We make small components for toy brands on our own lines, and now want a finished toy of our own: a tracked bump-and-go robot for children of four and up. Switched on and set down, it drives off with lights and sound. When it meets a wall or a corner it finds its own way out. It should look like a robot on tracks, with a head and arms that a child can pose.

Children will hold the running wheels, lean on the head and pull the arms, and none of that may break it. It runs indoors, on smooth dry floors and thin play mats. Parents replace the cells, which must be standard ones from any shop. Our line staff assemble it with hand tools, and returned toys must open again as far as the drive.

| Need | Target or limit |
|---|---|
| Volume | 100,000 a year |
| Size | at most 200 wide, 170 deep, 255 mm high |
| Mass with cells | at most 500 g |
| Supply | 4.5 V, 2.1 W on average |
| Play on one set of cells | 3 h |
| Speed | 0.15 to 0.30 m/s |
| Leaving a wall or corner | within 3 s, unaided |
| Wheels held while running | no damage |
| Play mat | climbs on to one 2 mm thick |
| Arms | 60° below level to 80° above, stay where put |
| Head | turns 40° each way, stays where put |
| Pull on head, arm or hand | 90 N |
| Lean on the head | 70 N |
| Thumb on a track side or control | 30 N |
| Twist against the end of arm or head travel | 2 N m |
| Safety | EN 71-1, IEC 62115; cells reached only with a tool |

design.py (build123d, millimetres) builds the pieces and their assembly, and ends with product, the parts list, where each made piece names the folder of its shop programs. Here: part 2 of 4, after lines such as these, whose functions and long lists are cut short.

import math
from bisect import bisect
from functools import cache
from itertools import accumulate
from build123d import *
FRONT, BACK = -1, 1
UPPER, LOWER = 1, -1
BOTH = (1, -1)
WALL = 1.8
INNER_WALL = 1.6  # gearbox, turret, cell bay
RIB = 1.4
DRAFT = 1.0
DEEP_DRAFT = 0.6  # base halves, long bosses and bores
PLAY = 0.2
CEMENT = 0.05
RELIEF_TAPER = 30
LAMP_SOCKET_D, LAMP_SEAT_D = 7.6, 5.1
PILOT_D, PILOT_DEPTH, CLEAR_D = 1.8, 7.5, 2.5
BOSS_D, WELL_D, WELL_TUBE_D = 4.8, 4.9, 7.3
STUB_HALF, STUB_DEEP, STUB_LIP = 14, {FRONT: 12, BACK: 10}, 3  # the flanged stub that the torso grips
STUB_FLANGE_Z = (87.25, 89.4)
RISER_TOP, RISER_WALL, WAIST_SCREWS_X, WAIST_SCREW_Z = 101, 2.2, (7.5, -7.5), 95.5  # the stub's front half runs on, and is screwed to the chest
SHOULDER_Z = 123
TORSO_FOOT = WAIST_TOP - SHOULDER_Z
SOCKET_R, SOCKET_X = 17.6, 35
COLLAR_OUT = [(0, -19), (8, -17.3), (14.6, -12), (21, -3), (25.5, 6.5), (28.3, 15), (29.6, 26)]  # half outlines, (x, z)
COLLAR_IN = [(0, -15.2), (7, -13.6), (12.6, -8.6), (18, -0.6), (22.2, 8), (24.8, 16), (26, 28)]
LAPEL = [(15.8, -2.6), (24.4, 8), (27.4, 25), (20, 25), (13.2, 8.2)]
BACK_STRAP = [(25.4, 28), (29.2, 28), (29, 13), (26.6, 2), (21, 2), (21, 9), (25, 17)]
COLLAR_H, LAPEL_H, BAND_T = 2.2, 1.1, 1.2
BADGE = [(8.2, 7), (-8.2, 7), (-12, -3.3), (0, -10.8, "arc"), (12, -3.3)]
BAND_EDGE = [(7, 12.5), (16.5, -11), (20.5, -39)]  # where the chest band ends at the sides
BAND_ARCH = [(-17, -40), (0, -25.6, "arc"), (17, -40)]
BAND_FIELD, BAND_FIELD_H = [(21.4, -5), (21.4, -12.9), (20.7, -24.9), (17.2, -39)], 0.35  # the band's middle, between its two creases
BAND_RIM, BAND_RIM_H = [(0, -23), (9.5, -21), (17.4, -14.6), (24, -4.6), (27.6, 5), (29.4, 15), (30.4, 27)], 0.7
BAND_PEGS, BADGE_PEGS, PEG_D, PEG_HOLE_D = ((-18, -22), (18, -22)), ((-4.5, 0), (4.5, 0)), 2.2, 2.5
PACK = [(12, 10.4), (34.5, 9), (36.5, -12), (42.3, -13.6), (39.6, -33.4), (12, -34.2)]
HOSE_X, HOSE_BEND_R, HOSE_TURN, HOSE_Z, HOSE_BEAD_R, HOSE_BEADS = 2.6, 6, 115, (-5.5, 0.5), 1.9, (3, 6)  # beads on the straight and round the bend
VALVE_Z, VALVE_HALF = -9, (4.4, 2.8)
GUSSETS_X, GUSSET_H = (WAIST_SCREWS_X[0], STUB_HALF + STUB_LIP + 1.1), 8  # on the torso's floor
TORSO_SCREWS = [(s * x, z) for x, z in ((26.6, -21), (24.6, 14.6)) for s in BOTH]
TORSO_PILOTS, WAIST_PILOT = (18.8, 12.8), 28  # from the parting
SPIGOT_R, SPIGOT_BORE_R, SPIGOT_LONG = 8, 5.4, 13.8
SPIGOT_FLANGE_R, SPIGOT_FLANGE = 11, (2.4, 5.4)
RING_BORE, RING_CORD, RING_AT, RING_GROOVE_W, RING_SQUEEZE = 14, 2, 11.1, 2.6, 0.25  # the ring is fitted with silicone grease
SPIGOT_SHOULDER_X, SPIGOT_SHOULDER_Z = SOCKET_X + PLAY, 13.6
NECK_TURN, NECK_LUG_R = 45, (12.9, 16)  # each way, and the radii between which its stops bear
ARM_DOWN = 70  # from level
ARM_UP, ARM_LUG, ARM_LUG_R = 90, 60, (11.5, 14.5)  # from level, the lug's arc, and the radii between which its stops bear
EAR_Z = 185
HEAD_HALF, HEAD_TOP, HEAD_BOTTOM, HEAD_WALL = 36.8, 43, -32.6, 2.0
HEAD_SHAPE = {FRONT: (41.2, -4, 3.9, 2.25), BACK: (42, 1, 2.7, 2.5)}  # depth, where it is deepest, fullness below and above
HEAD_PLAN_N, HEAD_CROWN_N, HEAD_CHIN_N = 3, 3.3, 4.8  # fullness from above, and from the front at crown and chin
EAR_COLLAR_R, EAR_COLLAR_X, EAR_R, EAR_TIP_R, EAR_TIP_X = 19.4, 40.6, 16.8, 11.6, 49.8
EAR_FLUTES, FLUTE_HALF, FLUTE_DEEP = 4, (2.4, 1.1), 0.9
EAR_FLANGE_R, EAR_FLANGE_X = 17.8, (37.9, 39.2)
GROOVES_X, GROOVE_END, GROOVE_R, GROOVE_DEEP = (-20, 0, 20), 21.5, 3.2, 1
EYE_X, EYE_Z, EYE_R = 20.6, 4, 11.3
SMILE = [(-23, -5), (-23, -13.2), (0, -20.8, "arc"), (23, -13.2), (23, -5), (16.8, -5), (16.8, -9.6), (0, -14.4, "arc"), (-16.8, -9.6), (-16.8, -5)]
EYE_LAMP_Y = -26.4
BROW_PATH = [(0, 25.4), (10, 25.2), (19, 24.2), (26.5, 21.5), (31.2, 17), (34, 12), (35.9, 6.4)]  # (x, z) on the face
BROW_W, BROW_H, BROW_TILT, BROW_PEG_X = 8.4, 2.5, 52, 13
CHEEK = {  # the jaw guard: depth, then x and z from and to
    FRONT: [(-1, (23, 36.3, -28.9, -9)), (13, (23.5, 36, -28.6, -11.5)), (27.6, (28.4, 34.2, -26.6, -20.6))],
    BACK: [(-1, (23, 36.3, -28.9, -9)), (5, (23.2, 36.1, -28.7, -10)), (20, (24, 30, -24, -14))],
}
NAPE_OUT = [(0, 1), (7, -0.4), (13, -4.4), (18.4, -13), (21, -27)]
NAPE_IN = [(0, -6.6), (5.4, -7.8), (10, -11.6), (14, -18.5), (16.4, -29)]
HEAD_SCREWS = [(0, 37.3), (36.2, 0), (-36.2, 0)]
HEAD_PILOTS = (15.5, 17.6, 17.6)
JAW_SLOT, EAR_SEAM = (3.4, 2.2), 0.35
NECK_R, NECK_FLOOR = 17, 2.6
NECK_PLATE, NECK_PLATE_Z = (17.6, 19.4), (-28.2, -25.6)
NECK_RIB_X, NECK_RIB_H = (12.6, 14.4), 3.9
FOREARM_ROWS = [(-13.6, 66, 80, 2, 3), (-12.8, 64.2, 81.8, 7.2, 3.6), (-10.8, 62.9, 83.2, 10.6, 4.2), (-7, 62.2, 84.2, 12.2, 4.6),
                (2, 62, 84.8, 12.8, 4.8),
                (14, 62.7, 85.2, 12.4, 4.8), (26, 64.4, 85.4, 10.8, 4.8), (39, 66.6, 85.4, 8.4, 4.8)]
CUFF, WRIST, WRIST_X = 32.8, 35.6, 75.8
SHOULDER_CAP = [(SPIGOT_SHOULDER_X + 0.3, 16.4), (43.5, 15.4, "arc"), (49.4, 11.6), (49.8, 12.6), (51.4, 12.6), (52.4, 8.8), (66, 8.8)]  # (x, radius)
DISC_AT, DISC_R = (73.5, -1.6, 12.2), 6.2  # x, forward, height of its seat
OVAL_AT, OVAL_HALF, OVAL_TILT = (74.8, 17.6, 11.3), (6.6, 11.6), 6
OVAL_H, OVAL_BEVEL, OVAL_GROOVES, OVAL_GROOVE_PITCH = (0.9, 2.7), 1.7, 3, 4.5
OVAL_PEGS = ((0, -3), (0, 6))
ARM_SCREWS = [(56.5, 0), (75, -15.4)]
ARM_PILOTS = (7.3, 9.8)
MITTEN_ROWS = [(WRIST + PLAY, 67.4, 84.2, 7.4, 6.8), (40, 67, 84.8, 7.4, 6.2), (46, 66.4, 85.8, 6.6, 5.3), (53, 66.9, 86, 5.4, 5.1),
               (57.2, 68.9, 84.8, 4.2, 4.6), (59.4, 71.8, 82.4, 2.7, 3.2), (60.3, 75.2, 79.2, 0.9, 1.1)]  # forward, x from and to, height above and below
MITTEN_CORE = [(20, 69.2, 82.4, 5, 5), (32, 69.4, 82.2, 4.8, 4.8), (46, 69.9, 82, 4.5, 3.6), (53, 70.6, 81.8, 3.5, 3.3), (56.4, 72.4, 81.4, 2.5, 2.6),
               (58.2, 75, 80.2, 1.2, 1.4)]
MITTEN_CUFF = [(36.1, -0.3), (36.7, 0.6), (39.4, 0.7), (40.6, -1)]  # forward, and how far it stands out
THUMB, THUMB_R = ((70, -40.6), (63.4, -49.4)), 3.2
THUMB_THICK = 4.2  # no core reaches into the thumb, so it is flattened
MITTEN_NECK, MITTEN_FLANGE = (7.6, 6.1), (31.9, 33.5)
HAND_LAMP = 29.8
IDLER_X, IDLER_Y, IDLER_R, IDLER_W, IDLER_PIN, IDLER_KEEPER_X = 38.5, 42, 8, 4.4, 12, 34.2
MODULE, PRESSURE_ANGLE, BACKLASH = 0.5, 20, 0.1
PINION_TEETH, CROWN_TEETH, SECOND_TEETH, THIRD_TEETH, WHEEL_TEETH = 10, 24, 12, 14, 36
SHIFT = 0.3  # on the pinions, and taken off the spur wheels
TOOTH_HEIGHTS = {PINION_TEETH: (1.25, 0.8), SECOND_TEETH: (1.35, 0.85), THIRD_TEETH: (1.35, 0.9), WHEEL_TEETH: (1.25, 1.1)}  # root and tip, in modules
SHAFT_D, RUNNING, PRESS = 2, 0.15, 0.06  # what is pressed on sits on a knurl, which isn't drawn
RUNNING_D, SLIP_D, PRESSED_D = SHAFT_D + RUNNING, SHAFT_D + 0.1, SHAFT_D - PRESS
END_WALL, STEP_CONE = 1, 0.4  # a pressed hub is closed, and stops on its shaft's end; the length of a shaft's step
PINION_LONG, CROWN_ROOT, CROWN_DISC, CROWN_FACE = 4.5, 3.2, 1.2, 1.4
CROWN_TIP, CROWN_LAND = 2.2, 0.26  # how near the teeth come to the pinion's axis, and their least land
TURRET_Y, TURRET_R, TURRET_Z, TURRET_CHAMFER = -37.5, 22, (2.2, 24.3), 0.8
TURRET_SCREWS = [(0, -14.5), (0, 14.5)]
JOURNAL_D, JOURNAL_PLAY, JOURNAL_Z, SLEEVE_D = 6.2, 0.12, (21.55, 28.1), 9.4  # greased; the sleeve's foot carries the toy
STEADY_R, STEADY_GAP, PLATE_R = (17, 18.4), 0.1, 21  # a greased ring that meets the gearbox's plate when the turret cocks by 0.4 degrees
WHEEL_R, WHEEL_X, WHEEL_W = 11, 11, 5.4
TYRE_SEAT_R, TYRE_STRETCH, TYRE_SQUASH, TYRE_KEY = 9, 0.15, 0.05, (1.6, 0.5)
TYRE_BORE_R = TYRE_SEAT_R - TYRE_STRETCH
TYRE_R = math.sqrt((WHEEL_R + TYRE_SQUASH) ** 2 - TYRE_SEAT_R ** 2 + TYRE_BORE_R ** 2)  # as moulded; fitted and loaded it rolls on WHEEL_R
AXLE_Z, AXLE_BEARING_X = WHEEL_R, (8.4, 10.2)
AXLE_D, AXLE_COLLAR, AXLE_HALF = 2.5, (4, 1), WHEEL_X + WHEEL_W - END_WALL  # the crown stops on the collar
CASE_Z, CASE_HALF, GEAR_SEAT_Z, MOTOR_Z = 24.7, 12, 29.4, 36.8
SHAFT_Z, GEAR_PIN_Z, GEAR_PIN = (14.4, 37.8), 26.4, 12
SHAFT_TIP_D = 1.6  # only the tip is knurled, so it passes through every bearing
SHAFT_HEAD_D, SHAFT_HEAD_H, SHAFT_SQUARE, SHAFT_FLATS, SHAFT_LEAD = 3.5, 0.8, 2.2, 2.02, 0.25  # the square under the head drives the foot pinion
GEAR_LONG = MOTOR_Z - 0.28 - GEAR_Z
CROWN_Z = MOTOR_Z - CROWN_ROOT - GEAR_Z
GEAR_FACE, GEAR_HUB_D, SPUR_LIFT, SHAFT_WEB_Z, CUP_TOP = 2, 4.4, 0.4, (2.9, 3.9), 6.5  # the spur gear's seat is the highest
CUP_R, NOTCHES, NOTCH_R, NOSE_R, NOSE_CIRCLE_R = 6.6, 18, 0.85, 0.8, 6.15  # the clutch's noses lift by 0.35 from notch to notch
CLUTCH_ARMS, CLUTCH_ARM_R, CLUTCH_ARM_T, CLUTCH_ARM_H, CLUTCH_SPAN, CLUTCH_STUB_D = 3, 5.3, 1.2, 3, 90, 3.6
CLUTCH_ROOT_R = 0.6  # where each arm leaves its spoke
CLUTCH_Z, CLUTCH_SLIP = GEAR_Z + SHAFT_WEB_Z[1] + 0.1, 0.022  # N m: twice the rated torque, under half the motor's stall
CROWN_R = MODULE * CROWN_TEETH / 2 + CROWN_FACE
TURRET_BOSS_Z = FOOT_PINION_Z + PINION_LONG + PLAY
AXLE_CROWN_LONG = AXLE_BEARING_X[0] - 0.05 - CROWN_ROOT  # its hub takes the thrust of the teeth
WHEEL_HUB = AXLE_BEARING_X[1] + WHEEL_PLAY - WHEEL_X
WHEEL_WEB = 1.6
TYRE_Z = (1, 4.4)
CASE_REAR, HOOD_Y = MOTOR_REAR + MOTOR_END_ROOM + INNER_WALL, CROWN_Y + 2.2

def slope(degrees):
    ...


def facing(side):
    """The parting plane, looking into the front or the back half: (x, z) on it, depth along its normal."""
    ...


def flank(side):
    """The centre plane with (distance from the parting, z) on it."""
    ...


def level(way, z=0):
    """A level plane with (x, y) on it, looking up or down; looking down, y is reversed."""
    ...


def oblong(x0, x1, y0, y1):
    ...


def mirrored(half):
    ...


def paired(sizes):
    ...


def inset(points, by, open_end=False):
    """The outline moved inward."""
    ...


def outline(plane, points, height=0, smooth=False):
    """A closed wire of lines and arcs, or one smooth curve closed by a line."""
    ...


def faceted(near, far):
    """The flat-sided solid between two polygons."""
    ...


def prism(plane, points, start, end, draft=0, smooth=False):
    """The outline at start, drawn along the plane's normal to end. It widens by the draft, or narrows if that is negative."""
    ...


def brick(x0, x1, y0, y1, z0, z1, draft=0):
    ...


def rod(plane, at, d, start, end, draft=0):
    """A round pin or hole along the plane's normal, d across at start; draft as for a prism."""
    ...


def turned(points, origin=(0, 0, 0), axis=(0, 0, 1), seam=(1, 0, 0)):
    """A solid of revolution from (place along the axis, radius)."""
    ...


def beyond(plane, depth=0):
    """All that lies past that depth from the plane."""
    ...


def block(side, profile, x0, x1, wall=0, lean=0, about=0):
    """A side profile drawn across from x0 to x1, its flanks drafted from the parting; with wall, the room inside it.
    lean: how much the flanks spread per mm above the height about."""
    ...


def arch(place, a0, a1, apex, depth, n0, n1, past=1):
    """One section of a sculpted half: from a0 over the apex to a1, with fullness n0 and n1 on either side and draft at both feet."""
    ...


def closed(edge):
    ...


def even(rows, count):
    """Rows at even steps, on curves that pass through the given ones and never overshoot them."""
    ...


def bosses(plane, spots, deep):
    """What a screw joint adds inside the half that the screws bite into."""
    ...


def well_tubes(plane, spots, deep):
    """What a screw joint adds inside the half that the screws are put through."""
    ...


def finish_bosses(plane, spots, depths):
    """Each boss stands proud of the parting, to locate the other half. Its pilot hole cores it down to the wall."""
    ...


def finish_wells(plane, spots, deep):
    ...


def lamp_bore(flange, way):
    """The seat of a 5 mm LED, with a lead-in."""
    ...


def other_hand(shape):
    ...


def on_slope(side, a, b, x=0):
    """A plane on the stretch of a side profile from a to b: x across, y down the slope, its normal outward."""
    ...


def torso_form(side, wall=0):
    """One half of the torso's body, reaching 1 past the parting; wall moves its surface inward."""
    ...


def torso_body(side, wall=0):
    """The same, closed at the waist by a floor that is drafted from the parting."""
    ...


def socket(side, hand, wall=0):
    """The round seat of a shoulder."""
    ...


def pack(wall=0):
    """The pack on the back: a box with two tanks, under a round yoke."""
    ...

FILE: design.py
def torso_bearings(side):
    """Plates that carry the spigots of neck and shoulders, and gussets round the waist's flange"""
    plane, ribs = facing(side), []
    ring = (RING_AT - 1.05, RING_AT + 1.05)
    ribs.append(prism(plane, oblong(-NECK_R, NECK_R, SPIGOT_SHOULDER_Z - SPIGOT_FLANGE[0] + PLAY + 0.2, SPIGOT_SHOULDER_Z - PLAY - 0.15), -1, 40,
                      DEEP_DRAFT))
    ribs.append(prism(plane, oblong(-12, 12, SPIGOT_SHOULDER_Z - ring[1], SPIGOT_SHOULDER_Z - ring[0]), -1, 40, DEEP_DRAFT))
    for s in BOTH:
        ribs.append(prism(plane, oblong(s * (SPIGOT_SHOULDER_X - ring[1]), s * (SPIGOT_SHOULDER_X - ring[0]), -11, 13), -1, 40, DEEP_DRAFT))
        x, z = TORSO_SCREWS[0]
        ribs.append(prism(plane, oblong(s * x, s * 36, z - 1.6, z + 1.6), -1, 40, DEEP_DRAFT))
        for x, start in zip(GUSSETS_X, (STUB_DEEP[side] + STUB_LIP + 2 * PLAY, -1)):
            ribs.append(prism(plane, oblong(s * x - RIB / 2, s * x + RIB / 2, TORSO_FOOT, TORSO_FOOT + WALL + GUSSET_H), start, 40, DEEP_DRAFT))
    return ribs


def waist_posts():
    """In the chest: the riser is screwed against two bosses and their upright pads"""
    plane, start = facing(FRONT), STUB_DEEP[FRONT]
    low, z, top = (z - SHOULDER_Z for z in (STUB_FLANGE_Z[1] + 2 * PLAY, WAIST_SCREW_Z, RISER_TOP))
    return [shape for x in WAIST_SCREWS_X for shape in (rod(plane, (x, z), BOSS_D, start, 40, DEEP_DRAFT),
                                                        prism(plane, oblong(x - RIB / 2 - 0.1, x + RIB / 2 + 0.1, low, top), start, 40, DEEP_DRAFT))]


def stop_rib(plane, radii, angle, start, end):
    """A rib whose end face lies on a radius, at that angle from the plane's x. It runs along the plane's y into the wall."""
    inner, outer = ((r * math.cos(math.radians(angle)), r * math.sin(math.radians(angle))) for r in radii)
    spread = math.copysign(30 * slope(DEEP_DRAFT), inner[0])
    lift = math.copysign(30 * slope(DEEP_DRAFT), end - start)
    near = [plane.from_local_coords((*p, h)) for p, h in ((inner, start), (outer, start), (outer, end), (inner, end))]
    return Solid.make_loft([Wire.make_polygon(near), Wire.make_polygon(
        [p + plane.y_dir * 30 + plane.x_dir * (u * spread) + plane.z_dir * (v * lift)
         for p, u, v in zip(near, (-1, 1, 1, -1), (-1, -1, 1, 1))])], ruled=True)


def torso_stops():
    """In the front half: the ends of the shoulders' and the neck's travel. Each takes 2 N m"""
    across, upright = Plane(origin=(0, 0, 0), x_dir=(0, 0, 1), z_dir=(1, 0, 0)), level(LOWER)
    inside, neck = SPIGOT_SHOULDER_X - SPIGOT_FLANGE[1], SPIGOT_SHOULDER_Z - SPIGOT_FLANGE[1]
    return [*(stop_rib(across, ARM_LUG_R, angle, s * inside, s * (SOCKET_X + 1)) for angle in (ARM_DOWN + ARM_LUG - 90, 270 - ARM_UP) for s in BOTH),
            *(stop_rib(upright, NECK_LUG_R, angle, -neck, 1 - SPIGOT_SHOULDER_Z) for angle in (NECK_TURN, 180 - NECK_TURN))]


def spigot_bore(origin, inward, side):
    """The plain bearing and the friction ring's seat for one spigot."""
    seat = RING_BORE / 2 + RING_CORD - RING_SQUEEZE
    r = SPIGOT_R + 0.15
    return turned([(-6, 0), (-6, r), (7, r), (8, seat), (SPIGOT_LONG, seat), (SPIGOT_LONG, 0)], origin, inward, (0, -side, 0))


def torso_openings(side):
    """The chest's floor butts against the stub; the back's has play."""
    deep = STUB_DEEP[side] + (PLAY if side == BACK else 0)
    return [*(spigot_bore((s * SPIGOT_SHOULDER_X, 0, 0), (-s, 0, 0), side) for s in BOTH),
            spigot_bore((0, 0, SPIGOT_SHOULDER_Z), (0, 0, -1), side),
            turned([(SPIGOT_SHOULDER_Z - 0.1, 0), (SPIGOT_SHOULDER_Z - 0.1, NECK_R + 0.3), (50, NECK_R + 0.3), (50, 0)], seam=(0, -side, 0)),
            block(side, [(-1, -34), (deep, -34.3), (deep, -70), (-1, -70.3)], -STUB_HALF - PLAY, STUB_HALF + PLAY)]


def raised(form, region):
    """The part of a larger form that stands within a region seen along the pull."""
    return form & region


def chest_region(half, draft, start=-0.5):
    return prism(facing(FRONT), mirrored(half), start, 45, draft, smooth=True)


def torso_half(side, relief, hollows=()):
    plane = facing(side)
    with BuildPart() as room:
        add(torso_body(side, WALL))
        add([socket(side, s, WALL) for s in BOTH] + list(hollows))
        add(torso_bearings(side), mode=Mode.SUBTRACT)
        if side == FRONT:
            add(torso_stops() + waist_posts(), mode=Mode.SUBTRACT)
        add((bosses if side == FRONT else well_tubes)(plane, TORSO_SCREWS, 45), mode=Mode.SUBTRACT)
    with BuildPart() as half:
        add(torso_body(side))
        add([socket(side, s) for s in BOTH])
        for feature in relief:
            add(feature)
        add(beyond(plane), mode=Mode.INTERSECT)
        add(room.part, mode=Mode.SUBTRACT)
        add(torso_openings(side), mode=Mode.SUBTRACT)
    return half.part


def peg_holes(spots, start=20):
    return [rod(facing(FRONT), at, PEG_HOLE_D, start, 50) for at in spots]


def make_torso_front():
    plane = facing(FRONT)
    collar = raised(torso_form(FRONT, -COLLAR_H), chest_region(COLLAR_OUT, -DEEP_DRAFT) - chest_region(COLLAR_IN, DEEP_DRAFT, -2))
    lapels = [raised(torso_form(FRONT, -LAPEL_H), prism(plane, [(s * x, z) for x, z in LAPEL], -0.5, 40, -DEEP_DRAFT)) for s in BOTH]
    frame = raised(torso_form(FRONT, -1.6), prism(plane, inset(BADGE, -1.6), 20, 45) - prism(plane, inset(BADGE, -PLAY), 19, 46))
    with BuildPart() as torso:
        add(torso_half(FRONT, [*lapels, collar, frame]))
        add(peg_holes(BAND_PEGS + BADGE_PEGS, 26), mode=Mode.SUBTRACT)
        add([rod(plane, (x, WAIST_SCREW_Z - SHOULDER_Z), PILOT_D, STUB_DEEP[FRONT], WAIST_PILOT, -DEEP_DRAFT) for x in WAIST_SCREWS_X], mode=Mode.SUBTRACT)
        finish_bosses(plane, TORSO_SCREWS, paired(TORSO_PILOTS))
    return torso.part


def on_pack(x, z):
    """A place on the pack's upper face."""
    face = on_slope(BACK, PACK[1], PACK[2], x)
    return face.shift_origin(face.from_local_coords((0, (z - PACK[1][1]) / face.y_dir.Z)))


def hoses():
    """Two ribbed hoses rise from the valve, and bend over into the tanks."""
    (z0, z1), (straight, bent) = HOSE_Z, HOSE_BEADS
    turns = [math.radians(HOSE_TURN * k / (bent - 1)) for k in range(bent)]
    path = [(HOSE_X, z0 + (z1 - z0) * k / straight) for k in range(straight)]
    path += [(HOSE_X + HOSE_BEND_R * (1 - math.cos(a)), z1 + HOSE_BEND_R * math.sin(a)) for a in turns]
    r = HOSE_BEAD_R
    bead = [(-0.5, 0), (-0.5, r), (0.6, r - 0.35, "arc"), (1.4, r - 1.3), (1.4, 0)]
    beads = [turned(bead, face.origin, face.z_dir, (0, -face.z_dir.Z, face.z_dir.Y)) for face in (on_pack(s * x, z) for x, z in path for s in BOTH)]
    face, (a, b) = on_pack(0, VALVE_Z), VALVE_HALF
    return [*beads, Solid.make_loft([Wire([Edge.make_ellipse(a - less, b - less, face.offset(h))]) for less, h in ((0, -0.3), (1, 1.7))])]


def make_torso_back():
    plane = facing(BACK)
    straps = [raised(torso_form(BACK, -COLLAR_H), prism(plane, [(s * x, z) for x, z in BACK_STRAP], -0.5, 40, -DEEP_DRAFT)) for s in BOTH]
    face = on_slope(BACK, PACK[3], PACK[4])
    with BuildPart() as torso:
        add(torso_half(BACK, [*straps, *pack()], pack(WALL)))
        with BuildSketch(face.offset(-0.3)):  # louvres and buckle
            with Locations((-15.6, 13), (15.6, 13)), GridLocations(3.8, 0, 4, 1):
                Rectangle(2.8, 12)
            with Locations((0, 12.6)):
                Trapezoid(10.4, 13, 86)
            with Locations((0, 3.2)):
                Rectangle(15, 3.4)
        extrude(amount=1.4, taper=RELIEF_TAPER)
        add(rod(face, (0, 13.4), 1.4, 0.4, 1.4, RELIEF_TAPER), mode=Mode.SUBTRACT)  # the buckle's dimple
        add(hoses())
        finish_wells(plane, TORSO_SCREWS, 45)
    return torso.part


def band_sides():
    """What lies behind the chest band's side edges."""
    (d0, z0), *_, (d1, z1) = BAND_EDGE
    return prism(flank(FRONT), [(-5, 30), (45, 30), (45, z0 - 1), *BAND_EDGE, (d1, -50), (-5, -50)], -50, 50)


def pegs(spots):
    """Pegs behind a trim on the chest"""
    return [(rod(facing(FRONT), at, PEG_D, 20, 50) & torso_form(FRONT, -0.6)) - torso_form(FRONT, 1.5) for at in spots]


def make_chest_band():
    with BuildPart() as band:
        add(torso_form(FRONT, -BAND_T - CEMENT))
        field = [(-x, z) for x, z in BAND_FIELD[::-1]] + BAND_FIELD
        add(raised(torso_form(FRONT, -BAND_T - BAND_FIELD_H - CEMENT), prism(facing(FRONT), field, 20, 45, -DRAFT)))
        add(raised(torso_form(FRONT, -BAND_T - BAND_RIM_H), chest_region(BAND_RIM, -DEEP_DRAFT)))
        add(torso_form(FRONT, -CEMENT), mode=Mode.SUBTRACT)
        add(band_cuts(), mode=Mode.SUBTRACT)
        add(pegs(BAND_PEGS))
    return band.part


def band_cuts():
    z = TORSO_FOOT + 0.8
    return [band_sides(), chest_region(COLLAR_OUT, 0, -2), prism(facing(FRONT), BAND_ARCH, 10, 50),
            rod(Plane.YZ, (0, 0), 2 * (SOCKET_R + PLAY), -50, 50), brick(-50, 50, -50, 5, -50, z)]


def make_badge():
    with BuildPart() as badge:
        with BuildSketch(facing(FRONT).offset(20)):
            add(Face(outline(Plane.XY, BADGE)))
        extrude(amount=25)
        add(torso_form(FRONT, -BAND_T - CEMENT), mode=Mode.INTERSECT)
        add(torso_form(FRONT, -CEMENT), mode=Mode.SUBTRACT)
        add(pegs(BADGE_PEGS))
    return badge.part


def spigot_outline():
    """(distance inward, radius) from the shoulder to the tip."""
    f0, f1 = SPIGOT_FLANGE
    g0, g1, root = RING_AT - RING_GROOVE_W / 2, RING_AT + RING_GROOVE_W / 2, RING_BORE / 2
    return [(0, SPIGOT_R), (f0, SPIGOT_R), (f0 + 0.1, SPIGOT_FLANGE_R), (f1 - 0.1, SPIGOT_FLANGE_R), (f1, SPIGOT_R),
            (g0 - 0.05, SPIGOT_R), (g0, root),
            (g1, root), (g1 + 0.05, SPIGOT_R), (SPIGOT_LONG - 0.5, SPIGOT_R), (SPIGOT_LONG, SPIGOT_R - 0.5)]


def neck_bore():
    """Origin at the ear axis, like the head."""
    foot = SHOULDER_Z + SPIGOT_SHOULDER_Z - EAR_Z
    return turned([(foot - SPIGOT_LONG - 20, 0), (foot - SPIGOT_LONG - 20, SPIGOT_BORE_R - 0.4), (foot + NECK_FLOOR, SPIGOT_BORE_R + 0.1),
                   (foot + NECK_FLOOR, NECK_R - WALL - 0.2), (-10, NECK_R - WALL + 0.2), (-10, 0)])


def make_neck():
    foot = SHOULDER_Z + SPIGOT_SHOULDER_Z - EAR_Z
    (half, deep), (z0, z1) = NECK_PLATE, NECK_PLATE_Z
    top, under = (foot - s for s in SPIGOT_FLANGE)
    r = NECK_LUG_R[1]
    lug = block(BACK, [(0, top - 0.12), (r + 1, top - 0.35), (r + 1, under + 0.35), (0, under + 0.12)], -r - 1, r + 1)
    with BuildPart() as neck:
        add(turned([(z0 + 0.5, 0), (z0 + 0.5, NECK_R), (foot + 0.3, NECK_R), *((foot - s, r) for s, r in spigot_outline()), (foot - SPIGOT_LONG, 0)]))
        for side in BOTH:
            lift = deep * slope(DEEP_DRAFT)
            add(block(side, [(0, z1), (deep, z1 - lift), (deep, z0 + lift), (0, z0)], -half, half))
        add(lug & rod(Plane.XY, (0, 0), 2 * r, under, top))  # half a ring, whose ends meet the stops
        add(neck_bore(), mode=Mode.SUBTRACT)
    return neck.part


# ---------------------------------------------------------------- Head, about the ear axis

def head_section(side, x, wall=0):
    """Bottom, top, apex and depth of the head at x."""
    depth, apex, *_ = HEAD_SHAPE[side]
    across = min(abs(x) / (HEAD_HALF - wall), 1)
    low, high, deep = ((1 - across ** n) ** (1 / n) for n in (HEAD_CHIN_N, HEAD_CROWN_N, HEAD_PLAN_N))
    return (HEAD_BOTTOM + wall) * low, (HEAD_TOP - wall) * high, apex * high, (depth - wall) * deep


@cache
def head_form(side, wall=0):
    """One half of the head, reaching 1 past the parting, and ending inside the ear collars; wall moves its surface inward."""
    stations = [0, 0.14, 0.28, 0.41, 0.53, 0.64, 0.735, 0.815, 0.878, 0.925, 0.957, 0.978, 0.99, 0.995]
    sections = []
    for x in (f * (HEAD_HALF - wall) for f in [-f for f in stations[:0:-1]] + stations):
        sections.append(closed(arch(lambda a, d: Vector(x, side * d, a), *head_section(side, x, wall), *HEAD_SHAPE[side][2:])))
    return Solid.make_loft(sections)


def on_face(x, z):
    """The point of the face that is seen at (x, z) from the front."""
    bottom, top, apex, depth = head_section(FRONT, x)
    n = HEAD_SHAPE[FRONT][3 if z > apex else 2]
    up = abs(z - apex) / abs((top if z > apex else bottom) - apex)
    return Vector(x, -depth * (1 - up ** n) ** (1 / n), z)


def crown_height(side, x, d):
    _, top, apex, depth = head_section(side, x)
    n = HEAD_SHAPE[side][3]
    return apex + (top - apex) * (1 - (d / depth) ** n) ** (1 / n)


def crown_groove(side, x):
    """A round-bottomed groove that runs from the parting down the crown."""
    lift = GROOVE_R - GROOVE_DEEP
    z0, z1 = crown_height(side, x, 0), crown_height(side, x, GROOVE_END)
    radius = (GROOVE_END ** 2 + (z0 - z1) ** 2) / (2 * (z0 - z1))
    sweep = math.degrees(math.asin(GROOVE_END / radius))
    hub = Axis((x, 0, z0 - radius), (-side, 0, 0))
    start = Vector(x, 0, z0 + lift + 0.1)
    disc = Face(Wire.make_circle(GROOVE_R, Plane(start, x_dir=(0, 0, 1), z_dir=(0, side, 0))))
    run = Solid.revolve(disc.rotate(hub, -3), sweep + 3, hub)
    tip = Solid.make_sphere(GROOVE_R - 0.02, Plane(start, x_dir=(0, 0, 1), z_dir=(1, 0, 0))).rotate(hub, sweep)
    return run.fuse(tip)


def ear_collar(side, hand):
    ring = [(28, 0), (28, EAR_COLLAR_R), (EAR_COLLAR_X - 2.2, EAR_COLLAR_R), (EAR_COLLAR_X - 1.8, EAR_COLLAR_R - 0.4),
            (EAR_COLLAR_X - 0.6, EAR_COLLAR_R - 0.4),
            (EAR_COLLAR_X, EAR_COLLAR_R - 1.2), (EAR_COLLAR_X, 0)]
    return turned(ring, axis=(hand, 0, 0), seam=(0, -side, 0))


def ear_seat(side, hand):
    """The opening for an ear cap, with the groove for its flange"""
    x0, x1 = EAR_FLANGE_X[0] - 0.1, EAR_FLANGE_X[1] + 0.1
    seat = [(24, 0), (24, EAR_R - 0.6), (x0 - 0.25, EAR_R - 0.6), (x0, EAR_FLANGE_R + 0.1), (x1, EAR_FLANGE_R + 0.1), (x1 + 0.12, EAR_R + 0.15),
            (70, EAR_R + 0.15), (70, 0)]
    return turned(seat, axis=(hand, 0, 0), seam=(0, -side, 0))

def cheek_guard(side, hand):
    sections = []
    for d, (x0, x1, z0, z1) in CHEEK[side]:
        shape = [(x0, z0), (x1 - 4, z0), (x1 - 1.2, z0 + 1.2, "arc"), (x1, z0 + 4), (x1, z1), (x0, z1)]
        sections.append(outline(Plane.XZ, [(hand * p[0], *p[1:]) for p in shape], -side * d))
    return Solid.make_loft(sections, ruled=True)


def neck_slots(side):
    """Ribs whose slots hold the neck's plate"""
    return [prism(facing(side), oblong(s * NECK_RIB_X[0], s * NECK_RIB_X[1], -36, NECK_PLATE_Z[1] + NECK_RIB_H), -1, 45, DEEP_DRAFT) for s in BOTH]


def neck_seat(side):
    (half, deep), (z0, z1) = NECK_PLATE, NECK_PLATE_Z
    lift = deep * slope(DEEP_DRAFT)
    return [turned([(-60, 0), (-60, NECK_R + 0.15), (-18, NECK_R + 0.15), (-18, 0)], seam=(0, -side, 0)),
            block(side, [(-1, z1 + 0.1), (deep + 0.1, z1 + 0.1 - lift), (deep + 0.1, z0 - 0.1 + lift), (-1, z0 - 0.1)], -half - PLAY, half + PLAY)]


def head_half(side, *relief):
    plane = facing(side)
    with BuildPart() as room:
        add(head_form(side, HEAD_WALL))
        add([ear_seat(side, s) for s in BOTH])
        add(neck_slots(side), mode=Mode.SUBTRACT)
        add((bosses if side == FRONT else well_tubes)(plane, HEAD_SCREWS, 45), mode=Mode.SUBTRACT)
    with BuildPart() as half:
        add(head_form(side))
        add([ear_collar(side, s) for s in BOTH])
        add([*(cheek_guard(side, s) for s in BOTH), *relief])
        add(beyond(plane), mode=Mode.INTERSECT)
        add([crown_groove(side, x) for x in GROOVES_X], mode=Mode.SUBTRACT)
        add(room.part, mode=Mode.SUBTRACT)
        add(neck_seat(side), mode=Mode.SUBTRACT)
    return half.part


def lens_shape(grow, start=15, end=50):
    """Eyes and smile seen from the front, drafted so that the lens goes in from behind."""
    plane = facing(FRONT)
    eyes = [rod(plane, (s * EYE_X, EYE_Z), 2 * (EYE_R + grow + 0.3), start, end, -DRAFT) for s in BOTH]
    return prism(plane, inset(SMILE, -grow - 0.3), start, end, -DRAFT).fuse(*eyes)


def brow_frame():
    """The brow band's own frame: it is moulded, and put on, along its z."""
    return Location((0, 0, 0), (BROW_TILT, 0, 0))


def brow_pegs(d, start, end):
    way = Plane(brow_frame()).z_dir
    return [rod(Plane(on_face(s * BROW_PEG_X, BROW_PATH[1][1] - 0.2), z_dir=way), (0, 0), d, start, end) for s in BOTH]


def make_face_shell():
    plane = facing(FRONT)
    with BuildPart() as face:
        add(head_half(FRONT))
        add(lens_shape(0.1), mode=Mode.SUBTRACT)
        tip, (_, x1, z0, z1) = CHEEK[FRONT][-1]
        with BuildSketch(plane.offset(tip - 2.4)):  # a blind slot in each jaw guard
            with Locations(*((s * (x1 - 2.5), (z0 + z1) / 2 + 0.3) for s in BOTH)):
                SlotOverall(*JAW_SLOT, rotation=90)
        extrude(amount=10, mode=Mode.SUBTRACT)
        with BuildSketch(plane.offset(22)):  # for the brow band's pegs
            with Locations(*((s * BROW_PEG_X, BROW_PATH[1][1] - 0.9) for s in BOTH)):
                SlotOverall(4.2, PEG_HOLE_D, rotation=90)
        extrude(amount=25, mode=Mode.SUBTRACT)
        finish_bosses(plane, HEAD_SCREWS, HEAD_PILOTS)
    return face.part


def make_helmet_shell():
    plane = facing(BACK)
    arch_out, arch_in = (prism(plane, mirrored(half), start, 50, draft, smooth=True)
                         for half, start, draft in ((NAPE_OUT, 17, -DRAFT), (NAPE_IN, 16, DRAFT)))
    with BuildPart() as helmet:
        add(head_half(BACK, raised(head_form(BACK, -1.3), arch_out - arch_in)))
        finish_wells(plane, HEAD_SCREWS, 45)
    return helmet.part


def make_face_lens():
    plane = facing(FRONT)
    eyes = [(s * EYE_X, EYE_Z) for s in BOTH]
    with BuildPart() as lens:
        add(lens_shape(-0.05) & head_form(FRONT, -0.4))
        add(lens_shape(1.4, 16, 49) & head_form(FRONT, HEAD_WALL + CEMENT))  # flange
        for at in eyes:
            add((rod(plane, at, 16.6, 20, 50, -DRAFT) - rod(plane, at, 13, 19, 51, DRAFT)) & head_form(FRONT, -0.8))
            add(rod(plane, at, 7.6, 20, 50, -DRAFT) & head_form(FRONT, -0.9))
        add(head_form(FRONT, HEAD_WALL + 1.2), mode=Mode.SUBTRACT)
        add([rod(plane, at, 2 * EYE_R - 3.2, 15, 50, -DRAFT) & head_form(FRONT, 1.3) for at in eyes], mode=Mode.SUBTRACT)
        add([rod(plane, at, LAMP_SOCKET_D, 1 - EYE_LAMP_Y, 50, DRAFT) & head_form(FRONT, 0.5) for at in eyes])  # lamp sockets
        add([lamp_bore((x, EYE_LAMP_Y, z), (0, FRONT, 0)) for x, z in eyes], mode=Mode.SUBTRACT)
    return lens.part


def brow_bead():
    """A rounded bead along the brow, rooted in the face."""
    path = Edge.make_spline([on_face(x, z) for x, z in mirrored(BROW_PATH)])
    sections = []
    for k in range(21):
        spot, along = path @ (k / 20), path % (k / 20)
        dx, dz = ((on_face(spot.X + a, spot.Z + b) - on_face(spot.X - a, spot.Z - b)) for a, b in ((0.05, 0), (0, 0.05)))
        plane = Plane(spot, x_dir=dx.cross(dz).cross(along), z_dir=along)
        up = math.copysign(1, plane.y_dir.dot(dx.cross(dz)))
        sections.append(outline(plane, [(-BROW_W / 2 - 0.5, -up * 1.6), (0, up * BROW_H, "arc"), (BROW_W / 2 + 0.5, -up * 1.6)]))
    return Solid.make_loft(sections)


def in_brow_frame(shape):
    return shape.transform_shape(Matrix(brow_frame().inverse().wrapped.Transformation()))


def make_brow_band():
    with BuildPart() as brow:
        add(brow_bead())
        add(head_form(FRONT, -CEMENT), mode=Mode.SUBTRACT)
        add(rod(Plane.YZ, (0, 0), 2 * (EAR_COLLAR_R + PLAY), -60, 60), mode=Mode.SUBTRACT)
        add(brow_pegs(PEG_D, -1.7, 1))
    with BuildPart() as upright:
        add(in_brow_frame(brow.part))
    return upright.part


def ear_notches():
    """The cap straddles the head's screw boss, which clocks it"""
    half = WELL_TUBE_D / 2 + 0.35
    return brick(-half, half, -25, 25, EAR_FLANGE_X[0] - 1, EAR_COLLAR_X - 0.3)


def make_ear_cap():
    """Along z from the head's centre plane."""
    x0, x1 = EAR_FLANGE_X
    with BuildPart() as ear:
        with BuildSketch(Plane.XZ):
            Polygon((EAR_R - 2, x0), (EAR_FLANGE_R, x0), (EAR_FLANGE_R, x1), (EAR_R, x1), (EAR_R, EAR_COLLAR_X + 0.2),
                    (EAR_TIP_R + 0.3, EAR_TIP_X - 0.5),
                    (EAR_TIP_R - 0.4, EAR_TIP_X), (0, EAR_TIP_X), (0, EAR_TIP_X - WALL), (EAR_TIP_R - 1.2, EAR_TIP_X - WALL),
                    (EAR_R - 2.2, EAR_COLLAR_X), align=None)
        revolve(axis=Axis.Z)
        section = [(1, -FLUTE_HALF[0]), (-FLUTE_DEEP, -FLUTE_HALF[1]), (-FLUTE_DEEP, FLUTE_HALF[1]), (1, FLUTE_HALF[0])]
        ends = ((EAR_R, EAR_COLLAR_X + 0.3), (EAR_TIP_R - 0.5, EAR_TIP_X + 1))
        flute = faceted(*([Vector(r + u, v, z) for u, v in section] for r, z in ends))
        add([flute.rotate(Axis.Z, 360 * (k + 0.5) / EAR_FLUTES) for k in range(EAR_FLUTES)], mode=Mode.SUBTRACT)
        vee = [(EAR_SEAM, -2 * EAR_SEAM), (-EAR_SEAM, 0), (EAR_SEAM, 2 * EAR_SEAM)]  # the head's seam runs on across the cap
        cone = ((EAR_R, EAR_COLLAR_X + 0.2), (EAR_TIP_R, EAR_TIP_X))
        add([faceted(*([Vector(s * (r + u), v, z) for u, v in vee] for r, z in cone)) for s in BOTH], mode=Mode.SUBTRACT)
        add(prism(Plane.YZ, [(v, EAR_TIP_X + u) for u, v in vee], -EAR_R, EAR_R), mode=Mode.SUBTRACT)
        add(ear_notches(), mode=Mode.SUBTRACT)
    return ear.part


# ---------------------------------------------------------------- Arms: the left one, level, about the shoulder axis

@cache
def forearm_form(half, wall=0):
    """The upper or lower half of the forearm, reaching 1 past the parting; wall moves its surface inward."""
    rear, sections = FOREARM_ROWS[0][0], []
    for u, x0, x1, high, n in even(FOREARM_ROWS, 22):
        y = -(u + wall * min(u, 0) / rear)
        depth = high - wall * min(high / 9, 1)
        sections.append(closed(arch(lambda a, d: Vector(a, y, half * d), x0 + wall, x1 - wall, (x0 + x1) / 2, depth, n, n)))
    return Solid.make_loft(sections)


def ahead_of(half, u):
    """All that lies ahead of u, behind a face that is drafted from the arm's parting."""
    return prism(Plane.YZ, [(-u - 5 * slope(DRAFT), -half * 5), (-u + 20 * slope(DRAFT), half * 20), (-80, half * 20), (-80, -half * 5)], 50, 100)


def shoulder_form(half, wall=0):
    """Spigot, cap, collar and upper arm; with wall, the room inside them."""
    if wall:
        x = SPIGOT_SHOULDER_X + wall
        points = [(10, 0), (10, SPIGOT_BORE_R), (x, SPIGOT_BORE_R), (x + 0.3, 16.4 - wall), (43, 15.5 - wall, "arc"), (48.2, 11.9 - wall),
                  (51, 8.8 - wall), (68, 8.8 - wall), (68, 0)]
    else:
        points = [(SPIGOT_SHOULDER_X - SPIGOT_LONG, 0), *((SPIGOT_SHOULDER_X - s, r) for s, r in spigot_outline()[::-1]), *SHOULDER_CAP,
                  (SHOULDER_CAP[-1][0], 0)]
    return turned(points, axis=(1, 0, 0), seam=(0, 0, -half))


def disc_seat(half):
    x, u, z = DISC_AT
    return Plane((x, -u, half * z), x_dir=(half, 0, 0), z_dir=(0, 0, half))


def oval_seat(half):
    x, u, z = OVAL_AT
    return Plane((x, -u, half * z), x_dir=(half, 0, 0), z_dir=(0, -slope(OVAL_TILT), half))


def disc_form():
    with BuildPart() as disc:
        with BuildSketch(Plane.XZ):
            Polygon((0, 0), (DISC_R, 0), (DISC_R, 1), (DISC_R - 2, 2.4), (2, 2.4), (1.4, 1.7), (0, 1.7), align=None)
        revolve(axis=Axis.Z)
    return disc.part


def oval_form():
    """A boss with a bevelled rim, and grooves across its top."""
    (a, b), (rim, top) = OVAL_HALF, OVAL_H
    with BuildPart() as oval:
        with BuildSketch():
            Ellipse(a, b)
        extrude(amount=rim)
        for z, less in ((rim, 0.1), (top, OVAL_BEVEL)):
            with BuildSketch(Plane.XY.offset(z)):
                Ellipse(a - less, b - less)
        loft()
        with BuildSketch(Plane.YZ):
            with Locations((0, top)), GridLocations(OVAL_GROOVE_PITCH, 0, OVAL_GROOVES, 1):
                Rectangle(1.5, 1.5, rotation=45)
        extrude(amount=a, both=True, mode=Mode.SUBTRACT)
    return oval.part


def make_forearm_disc():
    with BuildPart() as disc:
        add(disc_form())
        Cylinder(PEG_D / 2, 1.5, align=(Align.CENTER, Align.CENTER, Align.MAX))
    return disc.part


def make_forearm_oval():
    with BuildPart() as oval:
        add(oval_form())
        with Locations(*OVAL_PEGS):
            Cylinder(PEG_D / 2, 1.3, align=(Align.CENTER, Align.CENTER, Align.MAX))
    return oval.part


def wrist_opening():
    half, high = MITTEN_NECK
    return prism(Plane.XZ.shift_origin((WRIST_X, 0, 0)), rounded_oblong(half + 0.1, high + 0.1, 4.4), MITTEN_FLANGE[1] - 1, 70)


def rounded_oblong(half, high, r):
    """Drafted from its middle line both ways."""
    c, top = r * (1 - math.sqrt(0.5)), half - 0.15
    quarter = [(half, 0), (top, high - r), (top - c, high - c, "arc"), (top - r, high)]
    upper = quarter + [(-p[0], *p[1:]) for p in quarter[::-1]]
    return upper + [(p[0], -p[1], *p[2:]) for p in upper[-2:0:-1]]


def lamp_seat(half):
    """The hand lamp's flange lies in a groove of this rib"""
    return turned([(-6, 0), (-6, 1.6), (-0.1, 1.6), (-0.1, 2), (1.1, 2), (1.1, 1.55), (4, 1.55), (4, 0)], (WRIST_X, -HAND_LAMP, 0), (0, -1, 0),
                  (0, 0, -half))


def arm_screws(half):
    return [(x, half * y) for x, y in ARM_SCREWS]


def arm_half(half):
    plane = level(half)
    with BuildPart() as room:
        add(forearm_form(half, WALL) - ahead_of(half, MITTEN_FLANGE[1] + 0.2))
        add(shoulder_form(half, WALL))
        add(brick(WRIST_X - 3.4, WRIST_X + 3.4, 1 - HAND_LAMP, -HAND_LAMP - 1.9, -half, half * 15, DEEP_DRAFT), mode=Mode.SUBTRACT)
        add((bosses if half == UPPER else well_tubes)(plane, arm_screws(half), 20), mode=Mode.SUBTRACT)
    with BuildPart() as arm:
        add(forearm_form(half) - ahead_of(half, CUFF))
        add(forearm_form(half, 0.5) - ahead_of(half, WRIST))
        add(shoulder_form(half))
        add(beyond(plane), mode=Mode.INTERSECT)
        add(room.part, mode=Mode.SUBTRACT)
        add([wrist_opening(), lamp_seat(half)], mode=Mode.SUBTRACT)
    return arm.part


def make_left_arm_top():
    x0, x1 = (SPIGOT_SHOULDER_X - s for s in SPIGOT_FLANGE)
    root, tip = SPIGOT_R + 1, ARM_LUG_R[1]
    with BuildPart() as arm:
        add(arm_half(UPPER))
        lug = Face(outline(Plane.XY, [(x1 + 0.15, root), (x0 - 0.15, root), (x0 - 0.25, tip), (x1 + 0.25, tip)]))
        add(Solid.revolve(lug, ARM_LUG, Axis.X))  # stop lug
        with BuildSketch(disc_seat(UPPER)):
            Circle(DISC_R + 0.1)
        with BuildSketch(oval_seat(UPPER)):
            Ellipse(OVAL_HALF[0] + 0.1, OVAL_HALF[1] + 0.1)
        extrude(amount=3, mode=Mode.SUBTRACT)
        holes = [disc_seat(UPPER).origin, *(oval_seat(UPPER).from_local_coords(at) for at in OVAL_PEGS)]
        add([rod(Plane.XY, (p.X, p.Y), PEG_HOLE_D, p.Z - 3, p.Z + 1) for p in holes], mode=Mode.SUBTRACT)
        finish_bosses(level(UPPER), arm_screws(UPPER), ARM_PILOTS)
    return arm.part


def make_left_arm_bottom():
    with BuildPart() as arm:
        add(arm_half(LOWER))
        add(disc_seat(LOWER).offset(-0.3) * disc_form())
        add(oval_seat(LOWER).offset(-0.3) * oval_form())
        finish_wells(level(LOWER), arm_screws(LOWER), 20)
    return arm.part


def mitten_section(u, x0, x1, above, below, n=2.5):
    return Wire([arch(lambda a, d: Vector(a, -u, s * d), x0, x1, (x0 + x1) / 2, high, n, n, 0) for s, high in ((UPPER, above), (LOWER, below))])


def mitten_core():
    """The hollow that the lamp shines into"""
    return Solid.make_loft([mitten_section(*row) for row in MITTEN_CORE], ruled=True)


def thumb():
    root, tip = (Vector(*p) for p in THUMB)
    with BuildPart() as digit:
        with BuildSketch(Plane((root + tip) / 2, x_dir=tip - root, z_dir=(0, 0, 1))):
            SlotCenterToCenter((tip - root).length, 2 * THUMB_R)
        extrude(amount=THUMB_THICK / 2, both=True)
        fillet(digit.edges().filter_by(Plane.XY).filter_by(lambda e: abs(e.center().Z) > 1), THUMB_THICK / 2 - 0.1)
    return digit.part


def make_left_mitten():
    wrist = Plane.XZ.shift_origin((WRIST_X, 0, 0))
    with BuildPart() as mitten:
        add(Solid.make_loft([mitten_section(*row) for row in even(MITTEN_ROWS, 16)]))
        _, x0, x1, above, below = MITTEN_ROWS[0]
        add(Solid.make_loft([mitten_section(u, x0 - out, x1 + out, above + out, below + out) for u, out in MITTEN_CUFF], ruled=True))
        add(thumb())
        add(prism(wrist, rounded_oblong(*MITTEN_NECK, 4.4), MITTEN_FLANGE[0], WRIST + 1))
        add(prism(wrist, rounded_oblong(MITTEN_NECK[0] - 3.4, MITTEN_NECK[1] + 1, 1.5), *MITTEN_FLANGE))
        add(mitten_core(), mode=Mode.SUBTRACT)
    return mitten.part


def make_right_arm_top():
    with BuildPart() as arm:
        add(other_hand(make_left_arm_top()))
    return arm.part


def make_right_arm_bottom():
    with BuildPart() as arm:
        add(other_hand(make_left_arm_bottom()))
    return arm.part


def make_right_mitten():
    with BuildPart() as mitten:
        add(other_hand(make_left_mitten()))
    return mitten.part


# ---------------------------------------------------------------- Bump-and-go drive

def half_tooth(teeth, shift, r):
    """Half the angle that an involute tooth spans at radius r."""
    pressure = math.radians(PRESSURE_ANGLE)
    pitch_r = MODULE * teeth / 2
    here = math.acos(min(pitch_r * math.cos(pressure) / r, 1))
    thick = MODULE * (math.pi / 2 + 2 * shift * math.tan(pressure)) - BACKLASH / 2
    return thick / (2 * pitch_r) + math.tan(pressure) - pressure - math.tan(here) + here


def gear_radii(teeth, shift):
    """Root and tip. The pinions' tips are short, to keep their land; the wheels' are long, so that the mesh outlasts the bearings' play."""
    pitch_r, (root, tip) = MODULE * teeth / 2, TOOTH_HEIGHTS[teeth]
    return pitch_r + MODULE * (shift - root), pitch_r + MODULE * (shift + tip)


def teeth_of(teeth, shift, z0, z1):
    """A spur gear with a tooth on +x."""
    root, tip = gear_radii(teeth, shift)
    base = max(root, MODULE * teeth / 2 * math.cos(math.radians(PRESSURE_ANGLE)))
    flank_radii = [(root,)] * (base > root) + [(base,), ((base + tip) / 2, "arc"), (tip,)]
    points = []
    for k in range(teeth):
        for way in (-1, 1):
            for r, *kind in flank_radii[::-way]:
                angle = 2 * math.pi * k / teeth + way * half_tooth(teeth, shift, r)
                points.append((r * math.cos(angle), r * math.sin(angle), *kind))
    return prism(Plane.XY, points, z0, z1)


def crown_tooth():
    """A face-gear tooth on +x, rooted at z = 0: at each radius it is the rack that rolls on the pinion there."""
    inner = MODULE * CROWN_TEETH / 2 - 0.1
    base = MODULE * PINION_TEETH / 2 * math.cos(math.radians(PRESSURE_ANGLE))
    sections = []
    for r in (inner, inner + CROWN_FACE * 0.7, inner + CROWN_FACE):
        rolling = r * PINION_TEETH / CROWN_TEETH
        gap = 2 * rolling * (math.pi / PINION_TEETH - half_tooth(PINION_TEETH, SHIFT, rolling)) - BACKLASH
        lean = math.tan(math.acos(base / rolling))
        tip = max(CROWN_TIP, rolling - (gap - CROWN_LAND) / 2 / lean)
        low, high = (gap / 2 + (h - rolling) * lean for h in (CROWN_ROOT, tip))
        sections.append(outline(Plane.YZ, [(-low, 0), (low, 0), (high, CROWN_ROOT - tip), (-high, CROWN_ROOT - tip)], r))
    return Solid.make_loft(sections, ruled=True)


def crown_wheel():
    """Disc and face teeth; the pinion's axis lies CROWN_ROOT above z = 0."""
    tooth = crown_tooth()
    disc = rod(Plane.XY, (0, 0), 2 * CROWN_R, -CROWN_DISC, 0)
    return disc.fuse(*(tooth.rotate(Axis.Z, 360 * k / CROWN_TEETH) for k in range(CROWN_TEETH)))


def bore(d, z0, z1):
    """A shaft hole with a lead-in at both ends."""
    r = d / 2
    return turned([(z0, 0), (z0, r + 0.25), (z0 + 0.3, r), (z1 - 0.3, r), (z1, r + 0.25), (z1, 0)])


def blind_bore(d, z0, z1):
    """A shaft hole with a lead-in at z0."""
    return turned([(z0, 0), (z0, d / 2 + 0.25), (z0 + 0.3, d / 2), (z1, d / 2), (z1, 0)])


def make_motor_pinion():
    with BuildPart() as pinion:
        add(teeth_of(PINION_TEETH, SHIFT, 0, PINION_LONG + END_WALL))
        add(blind_bore(PRESSED_D, 0, PINION_LONG), mode=Mode.SUBTRACT)
    return pinion.part


def make_foot_pinion():
    """It floats on the shaft's square. Its flange, above the crown's rim, ties the teeth together and bears under the turret's roof."""
    with BuildPart() as pinion:
        add(teeth_of(PINION_TEETH, SHIFT, 0, PINION_LONG - END_WALL))
        add(rod(Plane.XY, (0, 0), 2 * (CROWN_ROOT - 0.1), PINION_LONG - END_WALL, PINION_LONG))
        add(rod(Plane.XY, (0, 0), SLIP_D, 0, PINION_LONG), mode=Mode.SUBTRACT)
        with BuildSketch():
            Rectangle(SHAFT_FLATS + 0.12, SHAFT_FLATS + 0.12)
        extrude(amount=SHAFT_SQUARE + 0.2, mode=Mode.SUBTRACT)
    return pinion.part


def make_crown_gear():
    with BuildPart() as gear:
        add(crown_wheel().moved(Location((0, 0, CROWN_Z))))
        add(teeth_of(SECOND_TEETH, SHIFT, 0, CROWN_Z - CROWN_DISC))
        add(rod(Plane.XY, (0, 0), GEAR_HUB_D, CROWN_Z, GEAR_LONG, -DRAFT))
        add(bore(RUNNING_D, 0, GEAR_LONG), mode=Mode.SUBTRACT)
    return gear.part


def make_spur_gear():
    long = GEAR_LONG - SPUR_LIFT
    with BuildPart() as gear:
        add(teeth_of(WHEEL_TEETH, -SHIFT, 0, GEAR_FACE))
        add(teeth_of(THIRD_TEETH, SHIFT, GEAR_FACE, long))
        add(bore(RUNNING_D, 0, long), mode=Mode.SUBTRACT)
    return gear.part


def make_shaft_gear():
    """A cup that rides free on the turret shaft, and drives it through the clutch's noses."""
    with BuildPart() as gear:
        add(teeth_of(WHEEL_TEETH, -SHIFT, SHAFT_WEB_Z[0], CUP_TOP))
        add(rod(Plane.XY, (0, 0), GEAR_HUB_D + 0.4, SHAFT_WEB_Z[0], 0, -DRAFT))
        with BuildSketch(Plane.XY.offset(SHAFT_WEB_Z[1])):
            Circle(CUP_R)
            with PolarLocations(NOSE_CIRCLE_R, NOTCHES):
                Circle(NOTCH_R)
        extrude(amount=CUP_TOP, mode=Mode.SUBTRACT)
        add(bore(SLIP_D, 0, SHAFT_WEB_Z[1]), mode=Mode.SUBTRACT)
    return gear.part


def make_clutch():
    """Three sprung arms, which ratchet when the wheels and the turret are held. Its stub is the shaft's upper journal."""
    deep = SHAFT_Z[1] - CLUTCH_Z
    with BuildPart() as clutch:
        with BuildSketch() as spider:
            Circle(GEAR_HUB_D / 2)
            with PolarLocations(0, CLUTCH_ARMS):
                SlotArc(CenterArc((0, 0), CLUTCH_ARM_R, 0, CLUTCH_SPAN, mode=Mode.PRIVATE), CLUTCH_ARM_T)
            with PolarLocations(CLUTCH_ARM_R / 2, CLUTCH_ARMS, CLUTCH_SPAN):
                SlotCenterToCenter(CLUTCH_ARM_R, RIB)
            roots = PolarLocations(CLUTCH_ARM_R - CLUTCH_ARM_T, CLUTCH_ARMS, CLUTCH_SPAN)
            fillet([spider.vertices().sort_by_distance(at.position)[0] for at in roots], CLUTCH_ROOT_R)
            with PolarLocations(NOSE_CIRCLE_R, CLUTCH_ARMS):
                Circle(NOSE_R)
        extrude(amount=CLUTCH_ARM_H)
        Cylinder(CLUTCH_STUB_D / 2, deep + END_WALL, align=(Align.CENTER, Align.CENTER, Align.MIN))
        chamfer(clutch.edges().sort_by(Axis.Z)[-1], 0.3)
        add(blind_bore(SHAFT_TIP_D - PRESS, 0, deep), mode=Mode.SUBTRACT)
    return clutch.part


def make_axle_crown():
    with BuildPart() as gear:
        add(crown_wheel())
        add(rod(Plane.XY, (0, 0), GEAR_HUB_D + 1, -CROWN_DISC, -AXLE_CROWN_LONG, -DRAFT))
        add(bore(AXLE_D - PRESS, -AXLE_CROWN_LONG, 0), mode=Mode.SUBTRACT)
    return gear.part


def steel_pin(long):
    with BuildPart() as pin:
        Cylinder(SHAFT_D / 2, long, align=(Align.CENTER, Align.CENTER, Align.MIN))
        chamfer(pin.edges().filter_by(GeomType.CIRCLE), 0.2)
    return pin.part


def shaft_shank():
    """(place, radius) of the turret shaft, from its square to its tip."""
    step, long, tip = CLUTCH_Z - SHAFT_Z[0], SHAFT_Z[1] - SHAFT_Z[0], SHAFT_TIP_D / 2
    return [(SHAFT_HEAD_H + SHAFT_SQUARE, SHAFT_D / 2), (step - STEP_CONE, SHAFT_D / 2), (step, tip), (long - SHAFT_LEAD, tip), (long, tip - SHAFT_LEAD),
            (long, 0)]


def make_turret_shaft():
    with BuildPart() as shaft:
        add(turned([(0, 0), (0, SHAFT_HEAD_D / 2 - 0.2), (0.2, SHAFT_HEAD_D / 2), (SHAFT_HEAD_H, SHAFT_HEAD_D / 2), (SHAFT_HEAD_H, SHAFT_D / 2),
                    *shaft_shank()]))
        with BuildSketch(Plane.XY.offset(SHAFT_HEAD_H)):
            Rectangle(SHAFT_FLATS, SHAFT_FLATS)
        extrude(amount=SHAFT_SQUARE)
    return shaft.part


def axle_end(way):
    """(place, radius) from a bearing to the tip. The wheel's knurl there is thinner than the crown's bore."""
    step, r = AXLE_BEARING_X[1], SHAFT_D / 2
    return [(way * x, at) for x, at in ((step, AXLE_D / 2), (step + STEP_CONE, r), (AXLE_HALF - SHAFT_LEAD, r), (AXLE_HALF, r - SHAFT_LEAD), (AXLE_HALF, 0))]


def axle_outline():
    across, thick = AXLE_COLLAR
    collar = [(CROWN_ROOT - thick, AXLE_D / 2), (CROWN_ROOT - thick, across / 2), (CROWN_ROOT, across / 2), (CROWN_ROOT, AXLE_D / 2)]
    return [*axle_end(-1)[::-1], *collar, *axle_end(1)]


def make_drive_axle():
    """Along z from its middle."""
    with BuildPart() as axle:
        add(turned(axle_outline()))
    return axle.part


def wheel(tread):
    """Hub, web and rim, along z from the wheel's inner face; tread is the rim's outside."""
    rim, web = min(r for _, r in tread) - 1.4, WHEEL_W - WHEEL_WEB
    with BuildPart() as body:
        add(turned([(WHEEL_HUB, 0), (WHEEL_HUB, 2.3), (web, 2.4), (web, rim), (0, rim + 0.1), *tread, (WHEEL_W, 0)]))
        add(blind_bore(PRESSED_D, WHEEL_HUB, WHEEL_W - END_WALL), mode=Mode.SUBTRACT)
    return body.part


def tyre_keys(seat):
    wide, high = TYRE_KEY
    return [brick(-wide / 2, wide / 2, s * (seat - 0.5), s * (seat + high), *TYRE_Z) for s in BOTH]


def make_drive_wheel():
    seat = TYRE_SEAT_R
    with BuildPart() as driver:
        add(wheel([(0, seat + 0.9), (TYRE_Z[0], seat + 0.9), (TYRE_Z[0], seat), (TYRE_Z[1], seat), (TYRE_Z[1], seat + 0.6), (WHEEL_W, seat + 0.6)]))
        add(tyre_keys(seat))
    return driver.part


def make_slip_wheel():
    """Bare, so that it skids at a wall and the tyred wheel walks the turret round."""
    return wheel([(0, WHEEL_R - 0.4), (0.5, WHEEL_R), (3.4, WHEEL_R), (WHEEL_W, WHEEL_R - 0.4)])


def make_tyre():
    """As moulded: stretched onto its seat and two keys, it grows to the slip wheel's size."""
    with BuildPart() as tyre:
        with BuildSketch(Plane.XY.offset(TYRE_Z[0])):
            Circle(TYRE_R)
            Circle(TYRE_BORE_R, mode=Mode.SUBTRACT)
        extrude(amount=TYRE_Z[1] - TYRE_Z[0])
        fillet(tyre.edges().filter_by(GeomType.CIRCLE).sort_by(SortBy.RADIUS)[-2:], 0.5)
        add(tyre_keys(TYRE_SEAT_R), mode=Mode.SUBTRACT)
    return tyre.part


def make_idler_wheel():
    half = IDLER_W / 2
    with BuildPart() as idler:
        add(turned([(-half, 0), (-half, IDLER_R - 0.6), (-half + 0.8, IDLER_R), (half - 0.8, IDLER_R), (half, IDLER_R - 0.6), (half, IDLER_R - 1.7),
                    (WHEEL_WEB - half, IDLER_R - 1.8),
                    (WHEEL_WEB - half, 2.4), (half, 2.3), (half, 0)]))
        add(bore(RUNNING_D, -half, half), mode=Mode.SUBTRACT)
    return idler.part


def axle_bearings(deep):
    """In both turret halves: two cheeks, along z from the axle's plane."""
    return [brick(s * AXLE_BEARING_X[0], s * AXLE_BEARING_X[1], -8, 8, 0, deep, DEEP_DRAFT) for s in BOTH]


def axle_seat():
    return rod(Plane.YZ, (0, 0), AXLE_D + RUNNING, -WHEEL_X, WHEEL_X)


def make_turret_body():
    """Origin on the axle. Its journal rises from a well, into which the gearbox's sleeve reaches."""
    top, thrust, journal, boss, steady = (z - AXLE_Z for z in (TURRET_Z[1], *JOURNAL_Z, TURRET_BOSS_Z, CASE_Z - STEADY_GAP))
    roof, well, r, (inner, outer) = top - INNER_WALL, SLEEVE_D / 2 + 2 * PLAY, JOURNAL_D / 2, STEADY_R
    tip = r - (journal - thrust) * slope(DEEP_DRAFT)
    with BuildPart() as turret:
        with BuildSketch(Plane.XZ):
            Polygon((TURRET_R - INNER_WALL, 0), (TURRET_R, 0), (TURRET_R - 0.2, top - 1), (TURRET_R - 1.2, top),
                    (outer + 0.2, top), (outer, steady), (inner, steady), (inner - 0.2, top),
                    (well + 0.3, top), (well, thrust), (r, thrust), (tip, journal - 0.3), (tip - 0.3, journal), (0, journal),
                    (0, boss), (well + RIB, boss), (well + RIB + 0.3, roof),
                    (TURRET_R - INNER_WALL - 0.7, roof), (TURRET_R - INNER_WALL - 0.2, roof - 0.5), align=None)
        revolve(axis=Axis.Z)
        add(axle_bearings(roof + 0.2))
        add([rod(Plane.XY, at, BOSS_D, 0, roof + 0.2, DEEP_DRAFT) for at in TURRET_SCREWS])
        add([axle_seat(), rod(Plane.XY, (0, 0), RUNNING_D, boss, journal, DEEP_DRAFT)], mode=Mode.SUBTRACT)
        finish_bosses(Plane.XY, TURRET_SCREWS, [roof] * len(TURRET_SCREWS))
    return turret.part

def wheel_slots():
    low = AXLE_Z - TURRET_Z[0]
    return [brick(s * (WHEEL_X - 0.5), s * (WHEEL_X + WHEEL_W + 0.5), -9, 9, 3.4 - low, -low - 1) for s in BOTH]


def make_turret_cover():
    """Origin on the axle. It clears a play mat of 2; the crown dips into a pocket of its floor."""
    low, down = AXLE_Z - TURRET_Z[0], level(-1)
    with BuildPart() as cover:
        with BuildSketch(Plane.XZ):
            Polygon((TURRET_R - INNER_WALL, 0), (TURRET_R, 0), (TURRET_R - 0.15, TURRET_CHAMFER - low), (TURRET_R - 2 * TURRET_CHAMFER, -low),
                    (0, -low), (0, INNER_WALL - low),
                    (TURRET_R - INNER_WALL - 0.8, INNER_WALL - low), (TURRET_R - INNER_WALL - 0.15, INNER_WALL + 0.7 - low), align=None)
        revolve(axis=Axis.Z)
        add(axle_bearings(1 - low))
        add([rod(down, at, WELL_TUBE_D, 0, low - 1, DEEP_DRAFT) for at in TURRET_SCREWS])
        add([axle_seat(), *wheel_slots()], mode=Mode.SUBTRACT)
        add(brick(CROWN_TIP - 0.5, CROWN_ROOT + CROWN_DISC + 0.5, -3.5, 3.5, END_WALL - low, 0, DRAFT), mode=Mode.SUBTRACT)
        finish_wells(down, TURRET_SCREWS, low + 1)
    return cover.part


def case_form(wall, z0, z1, draft):
    """The gearbox's plan from z0 to z1."""
    r = CASE_HALF - wall
    return brick(-r, r, TURRET_Y, CASE_REAR - wall, z0, z1, draft).fuse(rod(Plane.XY, (0, TURRET_Y), 2 * r - 0.02, z0, z1, draft))
